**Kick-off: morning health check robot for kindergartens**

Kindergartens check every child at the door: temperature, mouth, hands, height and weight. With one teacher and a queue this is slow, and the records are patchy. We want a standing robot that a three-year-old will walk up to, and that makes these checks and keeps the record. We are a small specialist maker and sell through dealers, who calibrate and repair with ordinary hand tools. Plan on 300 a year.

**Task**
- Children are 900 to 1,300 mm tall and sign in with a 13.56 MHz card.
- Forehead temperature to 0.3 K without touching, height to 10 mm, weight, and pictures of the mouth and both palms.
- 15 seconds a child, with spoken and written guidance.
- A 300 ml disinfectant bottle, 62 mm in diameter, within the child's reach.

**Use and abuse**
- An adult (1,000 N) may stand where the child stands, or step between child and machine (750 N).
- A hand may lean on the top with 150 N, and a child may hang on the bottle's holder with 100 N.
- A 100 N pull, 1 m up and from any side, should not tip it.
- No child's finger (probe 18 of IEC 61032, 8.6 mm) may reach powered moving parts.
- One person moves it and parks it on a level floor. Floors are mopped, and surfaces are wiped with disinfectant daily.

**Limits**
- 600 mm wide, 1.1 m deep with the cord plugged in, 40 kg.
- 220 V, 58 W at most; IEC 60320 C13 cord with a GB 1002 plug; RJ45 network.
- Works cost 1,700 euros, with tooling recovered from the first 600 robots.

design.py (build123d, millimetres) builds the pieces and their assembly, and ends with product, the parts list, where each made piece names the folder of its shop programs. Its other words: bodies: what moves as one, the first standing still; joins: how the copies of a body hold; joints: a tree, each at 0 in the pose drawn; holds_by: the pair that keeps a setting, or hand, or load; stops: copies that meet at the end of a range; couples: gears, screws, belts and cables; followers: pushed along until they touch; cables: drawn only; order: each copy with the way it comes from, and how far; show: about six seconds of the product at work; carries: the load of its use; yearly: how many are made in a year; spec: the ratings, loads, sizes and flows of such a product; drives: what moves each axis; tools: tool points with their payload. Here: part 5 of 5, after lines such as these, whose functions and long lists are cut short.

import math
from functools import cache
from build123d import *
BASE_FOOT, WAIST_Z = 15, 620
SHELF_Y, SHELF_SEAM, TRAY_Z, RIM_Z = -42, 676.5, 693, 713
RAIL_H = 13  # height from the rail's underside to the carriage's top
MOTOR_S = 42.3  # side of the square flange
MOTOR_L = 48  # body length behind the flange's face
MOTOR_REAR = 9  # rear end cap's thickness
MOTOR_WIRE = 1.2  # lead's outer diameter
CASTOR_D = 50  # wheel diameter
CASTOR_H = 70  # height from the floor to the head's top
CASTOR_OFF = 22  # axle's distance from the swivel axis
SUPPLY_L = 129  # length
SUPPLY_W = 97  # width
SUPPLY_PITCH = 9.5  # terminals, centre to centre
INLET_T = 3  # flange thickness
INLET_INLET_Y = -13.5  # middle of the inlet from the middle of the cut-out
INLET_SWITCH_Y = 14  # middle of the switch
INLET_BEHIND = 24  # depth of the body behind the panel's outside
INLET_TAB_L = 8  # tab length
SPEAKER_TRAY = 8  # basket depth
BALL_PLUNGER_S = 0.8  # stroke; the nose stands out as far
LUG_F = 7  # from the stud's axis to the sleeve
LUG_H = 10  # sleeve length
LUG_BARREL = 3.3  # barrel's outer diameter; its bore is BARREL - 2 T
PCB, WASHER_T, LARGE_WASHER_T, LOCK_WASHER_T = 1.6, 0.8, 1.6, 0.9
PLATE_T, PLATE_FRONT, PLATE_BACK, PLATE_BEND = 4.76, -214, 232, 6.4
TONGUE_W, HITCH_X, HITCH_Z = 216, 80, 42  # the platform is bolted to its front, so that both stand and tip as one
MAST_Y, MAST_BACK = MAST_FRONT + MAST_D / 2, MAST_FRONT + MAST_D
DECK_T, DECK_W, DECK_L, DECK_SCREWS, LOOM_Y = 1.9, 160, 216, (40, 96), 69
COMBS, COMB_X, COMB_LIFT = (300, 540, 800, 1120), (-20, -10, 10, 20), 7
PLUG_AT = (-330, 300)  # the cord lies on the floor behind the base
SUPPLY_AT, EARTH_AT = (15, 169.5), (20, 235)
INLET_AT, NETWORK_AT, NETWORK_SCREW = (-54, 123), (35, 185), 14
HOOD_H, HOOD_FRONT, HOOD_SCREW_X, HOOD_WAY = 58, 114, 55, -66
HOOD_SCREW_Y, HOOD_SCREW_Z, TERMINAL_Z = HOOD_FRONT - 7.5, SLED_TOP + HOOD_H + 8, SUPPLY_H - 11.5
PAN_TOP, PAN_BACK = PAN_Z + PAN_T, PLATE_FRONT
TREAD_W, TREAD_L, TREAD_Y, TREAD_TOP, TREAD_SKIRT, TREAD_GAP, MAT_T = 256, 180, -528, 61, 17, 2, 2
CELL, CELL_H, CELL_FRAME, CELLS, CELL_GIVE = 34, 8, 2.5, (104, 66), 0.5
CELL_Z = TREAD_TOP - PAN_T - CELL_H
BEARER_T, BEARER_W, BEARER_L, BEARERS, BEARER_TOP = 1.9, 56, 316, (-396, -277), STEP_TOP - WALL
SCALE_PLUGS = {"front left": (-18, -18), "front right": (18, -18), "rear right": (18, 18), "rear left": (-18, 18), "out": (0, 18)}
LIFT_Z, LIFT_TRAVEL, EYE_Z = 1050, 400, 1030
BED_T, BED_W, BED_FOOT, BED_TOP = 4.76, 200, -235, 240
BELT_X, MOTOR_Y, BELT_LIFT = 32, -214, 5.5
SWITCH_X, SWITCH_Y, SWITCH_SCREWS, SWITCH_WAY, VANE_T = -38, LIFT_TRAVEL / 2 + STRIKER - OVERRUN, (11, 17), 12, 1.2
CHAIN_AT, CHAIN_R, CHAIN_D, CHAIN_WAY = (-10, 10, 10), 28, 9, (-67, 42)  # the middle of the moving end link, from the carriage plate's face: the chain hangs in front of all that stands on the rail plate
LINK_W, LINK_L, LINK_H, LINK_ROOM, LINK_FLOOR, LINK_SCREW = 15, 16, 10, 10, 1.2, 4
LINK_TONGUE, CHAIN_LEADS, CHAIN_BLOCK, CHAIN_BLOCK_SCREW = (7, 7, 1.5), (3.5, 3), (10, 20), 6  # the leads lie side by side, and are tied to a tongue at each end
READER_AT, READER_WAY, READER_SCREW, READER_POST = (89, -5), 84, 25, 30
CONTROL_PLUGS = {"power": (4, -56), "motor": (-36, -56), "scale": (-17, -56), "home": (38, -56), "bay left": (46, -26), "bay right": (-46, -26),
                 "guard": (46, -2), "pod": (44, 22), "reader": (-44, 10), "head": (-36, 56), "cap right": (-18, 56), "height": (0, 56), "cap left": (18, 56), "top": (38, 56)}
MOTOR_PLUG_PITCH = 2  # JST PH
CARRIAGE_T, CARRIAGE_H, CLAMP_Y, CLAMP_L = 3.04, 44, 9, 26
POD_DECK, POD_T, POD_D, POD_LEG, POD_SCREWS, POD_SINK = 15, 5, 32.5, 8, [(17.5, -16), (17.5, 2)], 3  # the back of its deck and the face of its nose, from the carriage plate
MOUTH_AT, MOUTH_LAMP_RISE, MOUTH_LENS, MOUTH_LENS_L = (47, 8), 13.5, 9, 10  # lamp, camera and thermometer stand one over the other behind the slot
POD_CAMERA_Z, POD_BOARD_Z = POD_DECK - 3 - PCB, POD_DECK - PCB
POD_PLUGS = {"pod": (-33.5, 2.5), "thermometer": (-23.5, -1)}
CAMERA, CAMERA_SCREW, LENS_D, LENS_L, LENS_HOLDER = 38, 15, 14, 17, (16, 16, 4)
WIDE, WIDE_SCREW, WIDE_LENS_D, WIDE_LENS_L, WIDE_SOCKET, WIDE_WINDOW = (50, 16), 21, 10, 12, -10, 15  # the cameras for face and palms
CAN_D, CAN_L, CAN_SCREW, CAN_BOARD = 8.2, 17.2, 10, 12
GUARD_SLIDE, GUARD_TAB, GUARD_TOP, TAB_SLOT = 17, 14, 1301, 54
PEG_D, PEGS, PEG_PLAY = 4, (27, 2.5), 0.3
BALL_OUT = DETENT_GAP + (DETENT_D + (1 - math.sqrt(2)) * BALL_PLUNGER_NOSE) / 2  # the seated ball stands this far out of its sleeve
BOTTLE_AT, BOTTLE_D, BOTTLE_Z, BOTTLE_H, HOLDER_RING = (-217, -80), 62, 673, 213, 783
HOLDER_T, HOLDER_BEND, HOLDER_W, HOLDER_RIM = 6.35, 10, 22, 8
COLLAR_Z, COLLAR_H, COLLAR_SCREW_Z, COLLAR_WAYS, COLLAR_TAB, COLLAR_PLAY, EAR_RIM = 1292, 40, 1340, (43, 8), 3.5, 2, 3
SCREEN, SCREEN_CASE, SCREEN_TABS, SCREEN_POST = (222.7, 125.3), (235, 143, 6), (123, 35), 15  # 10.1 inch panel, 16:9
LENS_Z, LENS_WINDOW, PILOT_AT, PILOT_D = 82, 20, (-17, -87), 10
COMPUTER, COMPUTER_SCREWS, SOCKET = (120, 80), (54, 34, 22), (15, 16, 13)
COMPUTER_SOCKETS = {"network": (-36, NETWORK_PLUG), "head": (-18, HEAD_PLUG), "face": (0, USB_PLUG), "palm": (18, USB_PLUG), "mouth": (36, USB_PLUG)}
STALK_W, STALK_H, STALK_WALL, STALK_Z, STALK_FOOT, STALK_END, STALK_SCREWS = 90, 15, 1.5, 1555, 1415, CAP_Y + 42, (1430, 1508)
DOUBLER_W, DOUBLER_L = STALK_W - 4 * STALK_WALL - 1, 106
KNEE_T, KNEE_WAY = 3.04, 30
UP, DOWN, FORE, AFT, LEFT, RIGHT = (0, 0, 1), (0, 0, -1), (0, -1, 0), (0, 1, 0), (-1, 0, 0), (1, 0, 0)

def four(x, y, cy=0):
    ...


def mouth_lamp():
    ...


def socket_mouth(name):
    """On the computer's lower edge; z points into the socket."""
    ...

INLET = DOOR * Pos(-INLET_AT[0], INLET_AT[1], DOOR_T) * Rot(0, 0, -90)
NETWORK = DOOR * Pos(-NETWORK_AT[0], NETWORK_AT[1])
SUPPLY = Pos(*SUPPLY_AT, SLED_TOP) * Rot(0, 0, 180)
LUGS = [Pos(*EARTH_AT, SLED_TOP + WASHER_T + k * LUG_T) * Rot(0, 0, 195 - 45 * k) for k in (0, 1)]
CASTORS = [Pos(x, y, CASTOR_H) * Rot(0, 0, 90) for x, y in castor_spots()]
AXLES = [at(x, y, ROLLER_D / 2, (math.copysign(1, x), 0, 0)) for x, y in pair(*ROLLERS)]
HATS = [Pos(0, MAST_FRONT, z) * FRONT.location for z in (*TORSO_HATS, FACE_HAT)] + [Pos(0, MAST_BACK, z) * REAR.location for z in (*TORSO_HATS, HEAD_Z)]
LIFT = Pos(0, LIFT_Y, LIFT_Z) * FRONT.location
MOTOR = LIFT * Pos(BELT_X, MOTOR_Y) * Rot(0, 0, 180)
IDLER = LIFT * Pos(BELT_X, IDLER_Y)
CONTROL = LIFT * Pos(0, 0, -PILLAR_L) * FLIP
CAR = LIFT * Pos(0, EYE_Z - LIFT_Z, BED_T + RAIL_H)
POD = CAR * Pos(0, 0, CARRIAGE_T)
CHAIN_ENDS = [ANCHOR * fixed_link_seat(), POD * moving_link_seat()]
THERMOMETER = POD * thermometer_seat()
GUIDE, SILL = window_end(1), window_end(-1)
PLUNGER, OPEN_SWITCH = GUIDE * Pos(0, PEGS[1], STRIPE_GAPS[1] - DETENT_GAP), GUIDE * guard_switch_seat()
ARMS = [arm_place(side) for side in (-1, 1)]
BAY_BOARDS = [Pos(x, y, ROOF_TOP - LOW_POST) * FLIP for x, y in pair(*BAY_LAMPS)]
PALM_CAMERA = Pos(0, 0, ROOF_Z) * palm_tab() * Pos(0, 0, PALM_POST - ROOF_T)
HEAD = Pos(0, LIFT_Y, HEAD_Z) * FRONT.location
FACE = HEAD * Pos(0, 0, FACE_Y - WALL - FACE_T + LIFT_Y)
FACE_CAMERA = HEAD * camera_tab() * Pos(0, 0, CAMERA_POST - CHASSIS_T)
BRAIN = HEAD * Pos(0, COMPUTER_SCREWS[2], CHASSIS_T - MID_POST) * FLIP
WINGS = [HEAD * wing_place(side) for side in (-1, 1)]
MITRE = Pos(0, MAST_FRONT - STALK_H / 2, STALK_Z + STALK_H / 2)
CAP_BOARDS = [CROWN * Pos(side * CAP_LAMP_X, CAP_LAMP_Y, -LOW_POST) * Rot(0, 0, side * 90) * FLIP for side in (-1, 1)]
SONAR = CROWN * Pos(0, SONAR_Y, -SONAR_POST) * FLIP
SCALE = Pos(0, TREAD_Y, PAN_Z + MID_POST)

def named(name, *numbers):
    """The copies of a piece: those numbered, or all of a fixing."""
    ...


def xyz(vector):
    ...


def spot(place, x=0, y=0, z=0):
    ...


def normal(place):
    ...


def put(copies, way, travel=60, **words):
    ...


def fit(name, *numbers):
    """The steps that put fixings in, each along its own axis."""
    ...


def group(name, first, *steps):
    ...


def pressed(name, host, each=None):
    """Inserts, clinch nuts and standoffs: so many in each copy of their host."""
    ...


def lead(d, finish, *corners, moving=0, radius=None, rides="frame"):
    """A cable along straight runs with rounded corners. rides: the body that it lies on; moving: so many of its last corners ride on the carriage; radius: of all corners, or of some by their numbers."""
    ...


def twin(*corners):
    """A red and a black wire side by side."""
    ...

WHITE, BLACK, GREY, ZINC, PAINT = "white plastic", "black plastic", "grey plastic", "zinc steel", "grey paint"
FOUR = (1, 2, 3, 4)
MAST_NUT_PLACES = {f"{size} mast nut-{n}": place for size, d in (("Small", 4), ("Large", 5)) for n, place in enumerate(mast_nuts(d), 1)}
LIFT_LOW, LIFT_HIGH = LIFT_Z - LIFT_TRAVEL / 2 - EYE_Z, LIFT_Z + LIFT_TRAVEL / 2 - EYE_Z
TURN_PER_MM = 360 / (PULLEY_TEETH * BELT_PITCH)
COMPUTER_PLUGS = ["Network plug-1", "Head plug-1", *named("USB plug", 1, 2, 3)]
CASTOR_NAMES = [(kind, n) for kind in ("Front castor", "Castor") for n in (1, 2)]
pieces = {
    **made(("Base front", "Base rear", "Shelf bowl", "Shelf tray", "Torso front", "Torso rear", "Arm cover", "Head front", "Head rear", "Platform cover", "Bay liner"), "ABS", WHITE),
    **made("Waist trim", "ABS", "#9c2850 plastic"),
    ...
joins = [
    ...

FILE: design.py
    *[[copy, "Base front-1", "glue"] for copy in ("Waist trim-1", "Skirt block-1", "Waist block-1", "Seam strip-1", "Seam strip-2")],
    *[[copy, "Platform cover-1", "glue"] for copy in (*named("Cover post", *FOUR), "Toe plate-1", "Spirit level-1")],
    *[[bar, copy, "glue"] for bar in ("Guard guide-1", "Window sill-1") for copy in ("Torso front-1", "Plain post-1", "Slotted post-1")],
    *[[a, b, "glue"] for a, b in (("Guard vane-1", "Stripe-1"), ("Lamp lens-1", "Pod board-1"))],
    *[[copy, "Face panel-1", "glue"] for copy in (*named("Face post", *FOUR), "Pilot lamp-1", "Head front-1")],
    *[[a, b, "glue"] for a, b in (("Waist block-2", "Base rear-1"), ("Shelf tray-1", "Shelf bowl-1"), ("Bay liner-1", "Shelf tray-1"), ("Mat-1", "Standing plate-1"))],
    *[[f"{a}-{n}", f"{b}-{n}", "glue"] for a, b, count in (("Arm spine", "Arm cover", 2), ("Load cell frame", "Cell seat", 4)) for n in range(1, count + 1)],
    # Rivet nuts are set with a puller; the bulge behind the wall isn't drawn
    *[[nut, "Mast-1", "crimp"] for nut in MAST_NUT_PLACES],
    *[["Standing plate-1", tongue, "rests"] for tongue in named("Load cell tongue", *FOUR)],
    ["Spray bottle-1", "Bottle holder-1", "rests"],
    # Plugs go in by hand, and are held by their own spring contacts and latches
    ["Cord connector-1", "Mains inlet-1", "press"],
    *[[copy, "Computer-1", "press"] for copy in COMPUTER_PLUGS],
    *[[f"Cable tie-{n}", f"Chain end-{n}", "tie"] for n in (1, 2)],
    ["Short bush-3", "Mains hood-1", "snap"],
    *[[bush, "Rail plate-1", "snap"] for bush in named("Long bush", 1, 2)],
    *[[bush, "Roof plate-1", "snap"] for bush in named("Short bush", 1, 2)],
    # Clinch nuts and standoffs are pressed until the sheet flows into their grooves; inserts are melted in with a hot tip, and their knurl holds them
    *pressed("Inlet nut", "Service door"), *pressed("Earth nut", "Service door"), *pressed("Sled nut", "Service door"), *pressed("Hood nut", "Mains hood"), *pressed("Door nut", "Rear panel"),
    *pressed("Skirt insert", "Skirt block"), *pressed("Deck nut", "Waist deck"), *[[insert, "Waist block-2", "press"] for insert in named("Waist insert")],
    *pressed("Hold standoff", "Standing plate"),
    *pressed("Hitch nut", "Platform pan"), *pressed("Scale standoff", "Platform pan"), *pressed("Cover insert", "Cover post", 1), *pressed("Hat nut", "Hat bracket", 2),
    *pressed("Bay lamp standoff", "Roof plate"), *pressed("Palm camera standoff", "Roof plate"), *pressed("Diffuser standoff", "Roof plate"),
    *[[insert, bar, "press"] for insert, bar in zip(named("Guide insert"), ("Guard guide-1",) * 2 + ("Window sill-1",) * 2)],
    *pressed("Plunger insert", "Guard guide"), *pressed("Arm insert", "Arm spine", 2), *pressed("Face insert", "Face post", 1),
    *pressed("Screen standoff", "Head chassis"), *pressed("Computer standoff", "Head chassis"), *pressed("Face camera standoff", "Head chassis"),
    *pressed("Cap nut", "Crown plate"), *pressed("Cap lamp standoff", "Crown plate"), *pressed("Sensor standoff", "Crown plate"), *pressed("Glow standoff", "Crown plate"),
]


def hat_steps(n):
    way = normal(HATS[n - 1])
    return [group(f"hat {n}", f"Hat bracket-{n}", *fit("Hat nut", 2 * n - 1, 2 * n)), put(f"@hat {n}", way), *fit("Hat screw", 2 * n - 1, 2 * n)]


def arm_steps(n):
    out = normal(ARMS[n - 1])
    arm = group(f"arm {n}", f"Arm spine-{n}", *fit("Arm insert", 2 * n - 1, 2 * n), put(f"Arm cover-{n}", out))
    return [arm, put(f"@arm {n}", out), put(f"Seam plate-{n}", -out, 30), *fit("Arm screw", 2 * n - 1, 2 * n)]


def chain_steps(n):
    return [put(f"Chain end-{n}", normal(CHAIN_ENDS[n - 1]), 20), *fit("Chain screw", 2 * n - 1, 2 * n)]


def ear_steps(n):
    out = normal(WINGS[n - 1])
    return [put([f"Speaker {part}-{n}" for part in ("frame", "magnet", "cone", "terminals")], out), put(f"Ear-{n}", out), *fit("Ear screw", *range(4 * n - 3, 4 * n + 1))]


order = [
    {"put": ["Base plate-1"]},
    *[put([f"{kind} {part}-{n}" for part in ("head", "fork", "wheel")], DOWN) for kind, n in CASTOR_NAMES], put(named("Castor nut", *FOUR), UP, 22),
    group("mast", "Mast-1", put("Mast sole-1", DOWN), put("Gusset-1", FORE), put("Gusset-2", AFT), put("Waist deck-1", UP, 950), *fit("Deck nut"), put("Grommet-1", UP, 20),
          *[put([nut for nut, place in MAST_NUT_PLACES.items() if normal(place).dot(Vector(way)) > 0], way, 20) for way in (FORE, AFT)]),
    put("@mast", UP), *fit("Sole bolt"), *fit("Sole nut"),
    group("rear panel", "Rear panel-1", *fit("Door nut")), put("@rear panel", UP), *fit("Panel screw"),
    put(named("Cable comb", 1, 2), AFT), *fit("Comb screw", 1, 2),
    group("base front", "Base front-1", put("Waist trim-1", FORE, 200), put(["Skirt block-1", "Waist block-1"], AFT, 280), put(named("Seam strip", 1, 2), AFT), *fit("Skirt insert")),
    put("@base front", FORE, 300), *fit("Skirt screw"), *fit("Deck screw"),
    group("platform", "Platform pan-1", put(named("Hitch nut"), FORE, 12), put(named("Cover bearer", 1, 2), UP), put(named("Roller cheek", *FOUR), DOWN), put(named("Platform stay", 1, 2), UP), *fit("Scale standoff"),
          *[put([f"Roller sleeve-{n}", f"Roller wheel-{n}"], DOWN) for n in (1, 2)], *fit("Roller bolt"), *fit("Roller nut"), put(named("Cell seat", *FOUR), UP), *fit("Seat screw"),
          *[put([f"Load cell frame-{n}", f"Load cell tongue-{n}"], UP) for n in FOUR], put("Scale board-1", UP), *fit("Scale board screw"),
          group("platform cover", "Platform cover-1", put(named("Cover post", *FOUR), DOWN), *fit("Cover insert"), put(["Toe plate-1", "Spirit level-1"], UP)), put("@platform cover", UP, 80), *fit("Cover screw"),
          group("standing plate", "Standing plate-1", *fit("Hold standoff"), put("Mat-1", UP)), put("@standing plate", UP), put(named("Hold screw", *FOUR), DOWN, 30)),
    put("@platform", FORE, 100), *fit("Hitch washer"), *fit("Hitch bolt"),
    group("base rear", "Base rear-1", put("Waist block-2", FORE, 160), *fit("Waist insert")), put("@base rear", AFT, 300),
    group("mains drawer", "Service door-1", *fit("Inlet nut"), *fit("Earth nut"), *fit("Sled nut"), put(["Mains inlet-1", "Mains switch rocker-1"], AFT), *fit("Inlet screw"),
          put(["Power supply-1", "Terminal cover-1"], UP), *fit("Supply screw"),
          *fit("Earth washer"), *[put([f"Earth lug-{n}", f"Earth lug sleeve-{n}"], UP, 20) for n in (1, 2)], put("Earth lock washer-1", UP, 20), *fit("Earth screw"),
          group("hood", "Mains hood-1", *fit("Hood nut"), put("Short bush-3", FORE, 15)), put("@hood", FORE, 180), *fit("Hood screw"), put("Network socket-1", FORE), *fit("Socket screw")),
    put("@mains drawer", AFT, 200), *fit("Door screw"),
    group("shelf", "Shelf tray-1",
          group("bay liner", "Bottle holder-1", put(named("Holder spacer", 1, 2), RIGHT), put("Bay liner-1", RIGHT), *fit("Holder washer", 1, 2), *fit("Holder screw")),
          put("@bay liner", UP, 140), *fit("Holder washer", 3), *fit("Holder foot screw"), put("Shelf bowl-1", DOWN)),
    put("@shelf", UP, 950), *fit("Shelf screw"), *fit("Liner screw"),
    put("Neck collar-1", UP, 260), *fit("Collar screw"),
    put(named("Cable comb", 3, 4), AFT), *fit("Comb screw", 3, 4),
    group("bay roof", "Roof plate-1", put(named("Short bush", 1, 2), UP), *fit("Bay lamp standoff"), *fit("Palm camera standoff"), *fit("Diffuser standoff"), put(named("Lamp board", 1, 2), DOWN), *fit("Bay lamp screw"),
          put("Wide camera-1", normal(PALM_CAMERA)), *fit("Palm camera screw"), put("Bay diffuser-1", DOWN), *fit("Diffuser screw")),
    put("@bay roof", FORE, 160), *fit("Roof screw"),
    *[step for n in range(1, len(HATS) + 1) for step in hat_steps(n)],
    # The lift's screws, and the pulley's set screws, go into their metal threads with locking varnish, which no join names
    group("lift", "Rail plate-1", put(named("Long bush", 1, 2), AFT),
          put(["Rail-1", "Rail block-1"], FORE), *fit("Rail screw", *range(1, 8), *range(10, 19)), put(named("Rail screw", 8, 9), FORE, 22, aside={"Rail block-1": [0, 0, 60]}),
          put(["Motor caps-1", "Motor stator-1", "Motor leads-1", "Motor shaft-1"], AFT), *fit("Motor screw"), put(["Pulley-1", "Pulley set screws-1"], FORE),
          put("Tension block-1", AFT), *fit("Tension washer"), *fit("Tension screw"),
          put("Idler spacer-1", FORE), put("Idler shim-1", FORE), put(["Idler hub-1", "Idler-1"], FORE), put("Idler shim-2", FORE), *fit("Idler screw"), *fit("Idler nut"),
          {"put": ["Belt-1"], "in_place": "wound"},  # the endless belt is laid over both pulleys before the tension block is drawn up
          put(named("Buffer", 1, 2) + named("Optical switch", 1, 2), FORE), *fit("Buffer screw"), *fit("Switch screw"),
          put(named("Long pillar", 1, 2), FORE), put(named("Pillar", *FOUR), AFT), group("anchor", "Chain block-1", *chain_steps(1)), put("@anchor", FORE), *fit("Anchor screw"),
          put(["Belt clamp-1", "Striker-1"], FORE), put("Carriage plate-1", FORE), *fit("Carriage screw"), *fit("Clamp screw"),
          put("Card reader-1", FORE), *fit("Reader screw"), put("Control board-1", AFT), *fit("Control board screw")),
    put("@lift", FORE, 160), *fit("Bed screw"),
    group("pod", "Sensor pod-1", group("pod board", "Pod board-1", put("Lamp lens-1", FORE)), put("@pod board", AFT), *fit("Pod board screw"),
          put("Thermometer-1", -normal(THERMOMETER), 40), *fit("Thermometer screw"), put("Camera-1", AFT), *fit("Mouth camera screw"), *chain_steps(2)),
    put("@pod", FORE), *fit("Pod screw"), {"put": named("Cable tie", 1, 2), "in_place": "tied"},
    group("chest", "Torso front-1", group("guard", "Stripe-1", put("Guard vane-1", AFT)), put("@guard", DOWN, 520),
          group("window frame", "Guard guide-1", *fit("Plunger insert"), put(["Plunger body-1", "Plunger ball-1"], AFT, 20), put("Optical switch-3", FORE), *fit("Guard switch screw"), put(["Slotted post-1", "Plain post-1"], FORE),
                put("Window sill-1", AFT), *fit("Guide insert"), put(named("Window pillar", *FOUR), AFT, 20)),
          put("@window frame", AFT, 160), *arm_steps(1), *arm_steps(2)),
    put("@chest", FORE, 300), *fit("Guide screw"),
    put("Torso rear-1", AFT, 200), *fit("Back screw", *FOUR),
    group("cap", "Stalk post-1", put("Stalk doubler-1", DOWN, 120), put("Knee plate-1", UP), put("Stalk arm-1", FORE), put("Crown plate-1", UP), *fit("Cap nut"), *fit("Cap lamp standoff"), *fit("Sensor standoff"), *fit("Glow standoff"),
          put(named("Lamp board", 3, 4) + ["Height sensor-1"], DOWN), *fit("Cap lamp screw"), *fit("Sensor screw"), put("Cap diffuser-1", DOWN), *fit("Glow screw"), put("Cap top-1", UP), *fit("Cap screw")),
    put("@cap", FORE), *fit("Stalk screw"),
    group("head chassis", "Head chassis-1", *fit("Screen standoff"), *fit("Computer standoff"), *fit("Face camera standoff"), *ear_steps(1), *ear_steps(2),
          put("Computer-1", AFT), *fit("Computer screw"), put("Wide camera-2", normal(FACE_CAMERA)), *fit("Face camera screw")),
    put("@head chassis", FORE, 140), *fit("Chassis screw"),
    *[{"put": [copy], "path": [[0, 0, -48], [x, -24, 0], [0, -60, 0]]} for copy, (x, _) in zip(COMPUTER_PLUGS, COMPUTER_SOCKETS.values())],  # through the chassis's notch
    put("Screen-1", FORE), *fit("Screen screw"),
    group("face", "Head front-1", put("Face panel-1", AFT, 120), put(named("Face post", *FOUR) + ["Pilot lamp-1"], AFT, 120), *fit("Face insert")),
    put("@face", FORE, 130), *fit("Face screw"), put("Head rear-1", AFT, 160), *fit("Back screw", 5, 6),
    put(["Spray bottle-1", "Bottle cap-1"], UP, 140), put("Cord connector-1", AFT), put("Mains plug-1", UP),
]


def plug(name, high=2):
    return spot(CONTROL, *CONTROL_PLUGS[name], PCB + high)


def from_plug(name, high=25):
    return plug(name), plug(name, high)


def terminal(k, out=0):
    """The supply's screws: 0 L, 1 N, 2 earth, 3 and 4 minus, 5 and 6 plus."""
    return spot(SUPPLY, SUPPLY_L / 2 - 5 + out, 3 - SUPPLY_W / 2 + (k + 0.5) * SUPPLY_PITCH, TERMINAL_Z)


def from_tab(x, y, to):
    """Straight off a tab of the inlet, forward to y = to."""
    tab = spot(INLET, x, y, -INLET_BEHIND - INLET_TAB_L)
    return [tab, Vector(tab.X, to, tab.Z)]


def from_lug(n):
    return [spot(LUGS[n], LUG_F + LUG_H + out, 0, LUG_BARREL / 2) for out in (0, 18)]


def inlet_link(colour, pin, pole, out):
    """A short loop from a tab of the inlet (the live one comes through the fuse) to its pole of the switch; it stands out this far from the tabs."""
    to = spot(INLET, z=-INLET_BEHIND - INLET_TAB_L - out).Y
    return lead(2.4, colour, *from_tab(pin, INLET_INLET_Y - 2, to), *from_tab(pole, INLET_SWITCH_Y - 3.5, to)[::-1])


def mains_wire(colour, x, k):
    """From the inlet's switch along the hood's side, and in under the supply's terminal cover."""
    tab, turn = from_tab(x, INLET_SWITCH_Y + 3.5, EARTH_AT[1] - 3)
    return lead(2.4, colour, tab, turn, (tab.X, terminal(k).Y, terminal(k).Z), terminal(k))


def supply_wire(colour, k, dx):
    """12 V: out through the hood's bush, round a loop that lets the drawer out, up the mast, and into the controller's terminal block."""
    way, z = HOOD_WAY - dx, terminal(k).Z
    loop = [(way, 20, z), (way - 50, -70 + dx, 170 + dx), (way - 50, 20 + dx, 230 + dx), (COMB_X[0] + dx, MAST_BACK + COMB_LIFT + 12, 235 + dx)]
    return lead(2.4, colour, terminal(k), (way, terminal(k).Y, z), *loop, *up_the_mast(COMB_X[0] + dx, (-4.5 + dx, LOOM_Y - 2), 935), (-42 + dx, 57, 955), (-42 + dx, 0, 960),
                *[spot(CONTROL, CONTROL_PLUGS["power"][0] - 2 * dx, CONTROL_PLUGS["power"][1] - out, PCB + 3) for out in (35, 4)])


def up_the_mast(x, through, top):
    """In the combs on the mast's back, and through the grommet."""
    y = MAST_BACK + COMB_LIFT
    return [(x, y, COMBS[0] - 30), (x, y, COMBS[1] + 20), (*through, WAIST_Z - 20), (*through, WAIST_Z + 20), (x, y, RIM_Z), (x, y, top)]


def up_the_neck(x, y):
    return [(x, y, COLLAR_Z - 10), (x, y, COLLAR_Z + COLLAR_H + 12)]


def through_the_stalk(x):
    """In front of the doubler, and through a slot of the knee plate."""
    y = spot(MITRE).Y - PLATE_T / 2
    return [(x, y, STALK_FOOT - 25), (x, y, STALK_FOOT + DOUBLER_L + 5), spot(MITRE, x, 2.5, 2.5)]


def to_socket(name):
    """Up into the grip of a plug at the computer."""
    grip = COMPUTER_SOCKETS[name][1][1][2]
    return [spot(BRAIN * socket_mouth(name), z=-out) for out in (44, grip)]


def to_side_socket(side, y):
    return [spot(BRAIN, -side * (COMPUTER[0] / 2 - 1 + out), y, PCB + 3.5) for out in (18, 0)]


def from_wide_camera(place):
    return [spot(place, WIDE_SOCKET, -WIDE[1] / 2 - out, -1.5) for out in (0, 10)]


def chain_loop(z):
    """The two lower corners of the loop in which the drag chain hangs; it bends about the normal of the rail plate."""
    low = (EYE_Z - LIFT_Z - LIFT_TRAVEL / 2 - LINK_L) / 2 + CHAIN_AT[1] - CHAIN_R
    return [spot(LIFT, x, low, CHAIN_Z + z) for x in (CHAIN_AT[0] - 2 * CHAIN_R, CHAIN_AT[0])]


def through_the_chain(side, way, *to):
    """A lead rated for drag chains (bends of 7.5 diameters): along way to a bush, down the fixed end, round the loop, up the moving end, and by the corners to, which ride on the pod. side: 1 the front lead, -1 the back one."""
    d, z = CHAIN_LEADS[side < 0], 1.8 * side
    bush = [spot(LIFT, CHAIN_AT[0] - 2 * CHAIN_R, CHAIN_WAY[1] + 2 * side, depth) for depth in (8 * side - 42, CHAIN_Z + z)]
    over = [spot(POD, x, y, CHAIN_AT[2] + z) for x, y in ((CHAIN_AT[0], to[0][1]), *to)]
    corners = [*way, *bush, *chain_loop(z), *over]
    return lead(d, GREY if side > 0 else BLACK, *corners, moving=len(over), radius={len(way) + 2: CHAIN_R, len(way) + 3: CHAIN_R})


def drag_chain():
    ends = [spot(end, 0, -LINK_L / 2, LINK_H / 2) for end in CHAIN_ENDS]
    return lead(CHAIN_D, BLACK, ends[0], *chain_loop(0), ends[1], moving=1, radius=CHAIN_R)


def on_the_pod_board(name, out):
    """The mouth of a plug on the pod board, which faces up (out = 1) or down."""
    x, y, _ = (mouth_lamp() * Pos(*POD_PLUGS[name])).position
    return x, y + 3 * out


# Rails. Mains, 220 V 0.5 A: plug, cord, inlet with its T2A fuse, two links, the inlet's two-pole switch, supply; the switch stops everything. Earth: inlet, stud in the drawer's sled, supply.
# 12 V 8.5 A from the supply to the control board, fused there at 4 A: stepper driver (set to 1 A a phase), four lamp boards (75 mA each) and, by the head lead, computer and screen (1.5 A).
# 5 V 0.4 A from the controller: three optical switches (home, top, guard open), scale board with its four cells, card reader, height sensor, pod board (the mouth lamp, 140 mA, and the thermometer).
# 5 V 1 A from the computer: three USB cameras, pilot lamp; it also drives both loudspeakers.
# Plugs at the controller. 12 V: head Micro-Fit 2 x 2 (5 A, as at the computer), motor JST PH of 4 ways (2 A), lamps JST XH of 2 ways. 5 V: JST XH of 3, 4 and 5 ways, all with plus on pin 1 and ground on pin 2.
RUBBER, STALK_MIDDLE, CHAIN_Z = "black rubber", spot(MITRE).Z, BED_T + RAIL_H + CARRIAGE_T + CHAIN_AT[2]
POD_PLUG, CAN_PLUG = on_the_pod_board("pod", 1), on_the_pod_board("thermometer", -1)
cables = [
    lead(7, RUBBER, *[spot(INLET, 0, INLET_INLET_Y, INLET_T + out) for out in (42, 72)], (-70, 352, 4), (-200, 320, 4), (PLUG_AT[0] + 70, PLUG_AT[1], 15), (PLUG_AT[0] + 32, PLUG_AT[1], 15)),
    mains_wire("brown plastic", 4, 0),
    mains_wire("blue plastic", -4, 1),
    lead(2.4, "green plastic", *from_tab(0, INLET_INLET_Y + 2, from_lug(0)[1].Y), *from_lug(0)[::-1]),  # both earth wires are green and yellow
    lead(2.4, "green plastic", *from_lug(1), (terminal(2, 33).X, from_lug(1)[1].Y, from_lug(1)[1].Z), terminal(2, 33), terminal(2)),
    supply_wire("red plastic", 5, -1.3),
    supply_wire(BLACK, 4, 1.3),
    lead(5, GREY, *[spot(NETWORK, z=-out) for out in (30, 110)], (130, 40, NETWORK_AT[1]), (130, -50, 215), (60, -50, 235), (60, 95, 235), (COMB_X[3], 70, 240),
         *up_the_mast(COMB_X[3], (4.5, LOOM_Y - 3), 1225), (45, 55, 1255), *up_the_neck(45, 18), *to_socket("network")),
    *[lead(2, GREY, (x, y + math.copysign(CELL / 2, TREAD_Y - y), CELL_Z + 1.25), (x, TREAD_Y + py, CELL_Z + 1.25), (px, TREAD_Y + py, CELL_Z + 1.25), spot(SCALE, px, py, PCB + 2))
      for (x, y), (px, py) in zip(four(*CELLS, TREAD_Y), four(*SCALE_PLUGS["rear right"]))],
    lead(3.5, GREY, *[spot(SCALE, *SCALE_PLUGS["out"], z) for z in (PCB + 2, 22)], (0, -485, 52), (0, -462, 32), (0, -437, 30), (BEARER_L / 2 + 4, -437, 30),
         *[(x, PAN_BACK - 18, 30) for x in (BEARER_L / 2 + 4, TONGUE_W / 2 + 8)], (TONGUE_W / 2 + 8, -195, 34), (48, -125, HITCH_Z), (48, -125, 110), (48, -20, 140), (48, 66, 160), (COMB_X[2], 60, 215),
         *up_the_mast(COMB_X[2], (0, LOOM_Y + 4.5), 930), (COMB_X[2], 72, 955), (42, 72, 975), (42, 0, 975), *from_plug("scale", 35)[::-1]),
    *[lead(MOTOR_WIRE, f"{colour} plastic", *[spot(MOTOR, -k * MOTOR_WIRE * 1.05, -MOTOR_S / 2 - out, MOTOR_REAR * 0.6 - MOTOR_L) for out in (12, 100)], *[p + (MOTOR_PLUG_PITCH * k, 0, 0) for p in from_plug("motor", 30)[::-1]], radius=10)
      for k, colour in zip((-1.5, -0.5, 0.5, 1.5), ("black", "yellow", "red", "grey"))],
    *[lead(3.5, GREY, *[spot(LIFT, SWITCH_X, end * SWITCH_Y, z) for z in (BED_T, -30)], *from_plug(name, 20.4)[::-1]) for end, name in ((-1, "home"), (1, "top"))],
    lead(3.5, GREY, *[spot(OPEN_SWITCH, z=-out) for out in (0, 16)], *[spot(LIFT, -82, y, z) for y, z in ((216, 29), (110, 29), (110, -35), (CONTROL_PLUGS["guard"][1], -35))], *from_plug("guard")[::-1]),
    lead(3.5, GREY, *[spot(LIFT, *READER_AT, z) for z in (BED_T + READER_POST - 5, -35)], *from_plug("reader")[::-1]),
    *[wire for board, name in zip(BAY_BOARDS, ("bay left", "bay right")) for wire in twin(*[spot(board, 0, y, z) for y, z in ((11, PCB + 1.5), (24, PCB + 1.5), (24, -50))], *from_plug(name)[::-1])],
    lead(3, BLACK, *from_wide_camera(PALM_CAMERA), (-14, -62, 865), (-28, -8, 880), (-28, -8, 1235), *up_the_neck(-45, -6), *to_socket("palm")),
    drag_chain(),
    through_the_chain(1, from_plug("pod"), (POD_PLUG[0], POD_PLUG[1] + 12), POD_PLUG),
    through_the_chain(-1, [*to_socket("mouth")[::-1], *up_the_neck(-45, 14)[::-1], (-78, -20, 1240)], (10.5, 36), (10.5, MOUTH_AT[1] + 6), (MOUTH_AT[0] - CAMERA_SCREW - 2.5, MOUTH_AT[1] + 6)),
    lead(2, GREY, *[spot(THERMOMETER, -CAN_BOARD / 2 - out, 0, -PCB - 1.5) for out in (0, 7)], *[spot(POD, CAN_PLUG[0], y, POD_BOARD_Z - 1.7) for y in (-31, CAN_PLUG[1])], rides="carriage"),
    lead(4, BLACK, *from_plug("head", 35), (36, -35, 1235), *up_the_neck(43, -7), *to_socket("head")),
    # The cap's leads each wear a short sleeve where they pass the knee plate, which isn't drawn
    lead(3.5, GREY, *from_plug("height", 40), (0, -25, 1235), *up_the_neck(-37, -5), *through_the_stalk(0), (-9, STALK_END - 10, STALK_MIDDLE), spot(SONAR, 9, 12, -3)),
    *[wire for side, name, board in zip((-1, 1), ("cap left", "cap right"), CAP_BOARDS)
      for wire in twin(*from_plug(name, 35), (side * 18, -30, 1230), *up_the_neck(side * 38, 0), *through_the_stalk(side * KNEE_WAY), (side * 22, STALK_END, STALK_MIDDLE), *[spot(board, 0, y, PCB + 1.5) for y in (20, 11)])],
    lead(3, BLACK, spot(HEAD, 90, 0, SCREEN_POST - 3), spot(HEAD, 90, 0, -12), *to_side_socket(1, -12)),
    *[lead(1.2, colour, *[spot(wing, x, y, -SPEAKER_TRAY - 1.25) for y in (-17.7, -30)], spot(HEAD, side * 105, x / 3 - 30, -55), *to_side_socket(side, 12 + x / 3), radius=8)
      for side, wing in zip((-1, 1), WINGS) for x, colour in ((3, "red plastic"), (-3, BLACK))],
    *twin(*[spot(FACE, x, PILOT_AT[1], z) for x, z in ((PILOT_AT[0], -1.5), (PILOT_AT[0], -10), (-36, -10), (-36, -36), (-78, -36))], *to_side_socket(-1, -12)),
    lead(3, BLACK, *from_wide_camera(FACE_CAMERA), spot(HEAD, WIDE_SOCKET, 50, -35), spot(HEAD, 0, -62, -35), *to_socket("face")),
    inlet_link("brown plastic", -7, 4, 16),
    inlet_link("blue plastic", 7, -4, 12),
]

product = {
    "name": "Morning health check robot",
    "yearly": 300,
    "pieces": pieces,
    "bodies": {
        "frame": [],
        "carriage": ["Rail block-1", "Carriage plate-1", "Belt clamp-1", "Striker-1", "Sensor pod-1", "Pod board-1", "Thermometer-1", "Camera-1", "Lamp lens-1", "Chain end-2", "Cable tie-2", *named("Chain screw", 3, 4),
                     *[copy for name in ("Carriage screw", "Clamp screw", "Pod screw", "Thermometer screw", "Mouth camera screw", "Pod board screw") for copy in named(name)]],
        "rotor": ["Motor shaft-1", "Pulley-1", "Pulley set screws-1"],
        "idler": ["Idler-1"],
        "guard": ["Stripe-1", "Guard vane-1"],
        "ball": ["Plunger ball-1"],
        **{f"roller {n}": [f"Roller wheel-{n}"] for n in (1, 2)},
        "scale": [*named("Load cell tongue", *FOUR), "Standing plate-1", "Mat-1", *named("Hold standoff"), *named("Hold screw", *FOUR)],
        **{f"{part} {k}": [f"{kind} {part}-{n}"] for part in ("fork", "wheel") for k, (kind, n) in enumerate(CASTOR_NAMES, 1)},
    },
    "joins": joins,
    "joints": [
        {"name": "lift", "type": "slide", "on": "frame", "moves": "carriage", "at": xyz(spot(CAR, z=-RAIL_H / 2)), "axis": UP, "range": [LIFT_LOW, LIFT_HIGH]},
        {"name": "motor", "type": "hinge", "on": "frame", "moves": "rotor", "at": xyz(spot(MOTOR)), "axis": AFT},
        {"name": "idler", "type": "hinge", "on": "frame", "moves": "idler", "at": xyz(spot(IDLER, z=BED_T + BELT_LIFT)), "axis": AFT},
        {"name": "dust guard", "type": "slide", "on": "frame", "moves": "guard", "at": xyz(spot(GUIDE, y=PEGS[1])), "axis": LEFT, "range": [0, GUARD_SLIDE], "holds_by": ["Plunger ball-1", "Stripe-1"]},
        {"name": "detent", "type": "slide", "on": "frame", "moves": "ball", "at": xyz(spot(PLUNGER)), "axis": AFT, "range": [round(BALL_OUT - out, 3) for out in (BALL_PLUNGER_S, 0)]},
        # The plate sinks because the cells' tongues bend and spring back; there is no slideway
        {"name": "scale", "type": "slide", "on": "frame", "moves": "scale", "at": [0, TREAD_Y, CELL_Z], "axis": UP, "range": [-CELL_GIVE, 0], "holds_by": "load"},
        # The rear pair is locked by its pedals, which are drawn in one with the forks
        *[{"name": f"swivel {n}", "type": "hinge", "on": "frame", "moves": f"fork {n}", "at": xyz(spot(place)), "axis": UP} for n, place in enumerate(CASTORS, 1)],
        *[{"name": f"wheel {n}", "type": "hinge", "on": f"fork {n}", "moves": f"wheel {n}", "at": xyz(spot(place, CASTOR_OFF, 0, CASTOR_D / 2 - CASTOR_H)), "axis": RIGHT} for n, place in enumerate(CASTORS, 1)],
        *[{"name": f"roller {n}", "type": "hinge", "on": "frame", "moves": f"roller {n}", "at": xyz(spot(axle)), "axis": RIGHT} for n, axle in enumerate(AXLES, 1)],
    ],
    "followers": [{"joint": "detent", "between": ["Plunger ball-1", "Stripe-1"], "toward": -1}],
    "stops": [
        {"joint": "lift", "at": LIFT_LOW, "between": ["Striker-1", "Buffer-1"]},
        {"joint": "lift", "at": LIFT_HIGH, "between": ["Striker-1", "Buffer-2"]},
        *[{"joint": "dust guard", "at": end, "between": ["Stripe-1", "Guard guide-1"]} for end in (0, GUARD_SLIDE)],
        {"joint": "scale", "at": -CELL_GIVE, "between": ["Load cell tongue-1", "Cell seat-1"]},
    ],
    "couples": [
        {"follows": "motor", "drive": "lift", "ratio": TURN_PER_MM, "between": ["Pulley-1", "Belt clamp-1"], "belt": "Belt-1"},
        {"follows": "idler", "drive": "motor", "ratio": 1, "between": ["Idler-1", "Pulley-1"], "belt": "Belt-1"},
    ],
    "drives": [{"joint": "lift", "by": ["Motor stator-1", "Motor shaft-1"], "rated": 26, "peak": 43, "speed": 200, "brake": False}],  # 0.17 N m at 300 rpm, 0.27 at low speed, on a pitch radius of 6.37
    "tools": [{"on": "Sensor pod-1", "at": xyz(spot(POD, *MOUTH_AT, POD_D)), "payload_kg": 0.15}],
    "cables": cables,
    "order": order,
    "carries": [{"on": ["Mat-1"], "newtons": 1000}],
    "show": [
        {"move": {"dust guard": GUARD_SLIDE}, "seconds": 0.5},
        {"move": {"scale": -0.15}, "seconds": 0.3},
        {"move": {"lift": 190}, "seconds": 1.2},
        {"light": True, "seconds": 0.6},
        {"move": {"lift": LIFT_LOW, "scale": 0}, "seconds": 2},
        {"move": {"lift": 0}, "seconds": 1},
        {"move": {"dust guard": 0}, "seconds": 0.5},
    ],
    "spec": {"grams": 32000, "volts": 220, "watts": 58,
             "loads": [{"on": "Toe plate-1", "newtons": 750, "way": DOWN}, {"on": "Crown plate-1", "newtons": 150, "way": DOWN},  # an adult beside the standing plate; a hand on the cap
                       {"on": "Bottle holder-1", "newtons": 100, "way": DOWN, "at": [BOTTLE_AT[0], BOTTLE_AT[1] - BOTTLE_D / 2 - HOLDER_RIM / 2, HOLDER_RING]}]},  # a child's pull on the ring
}
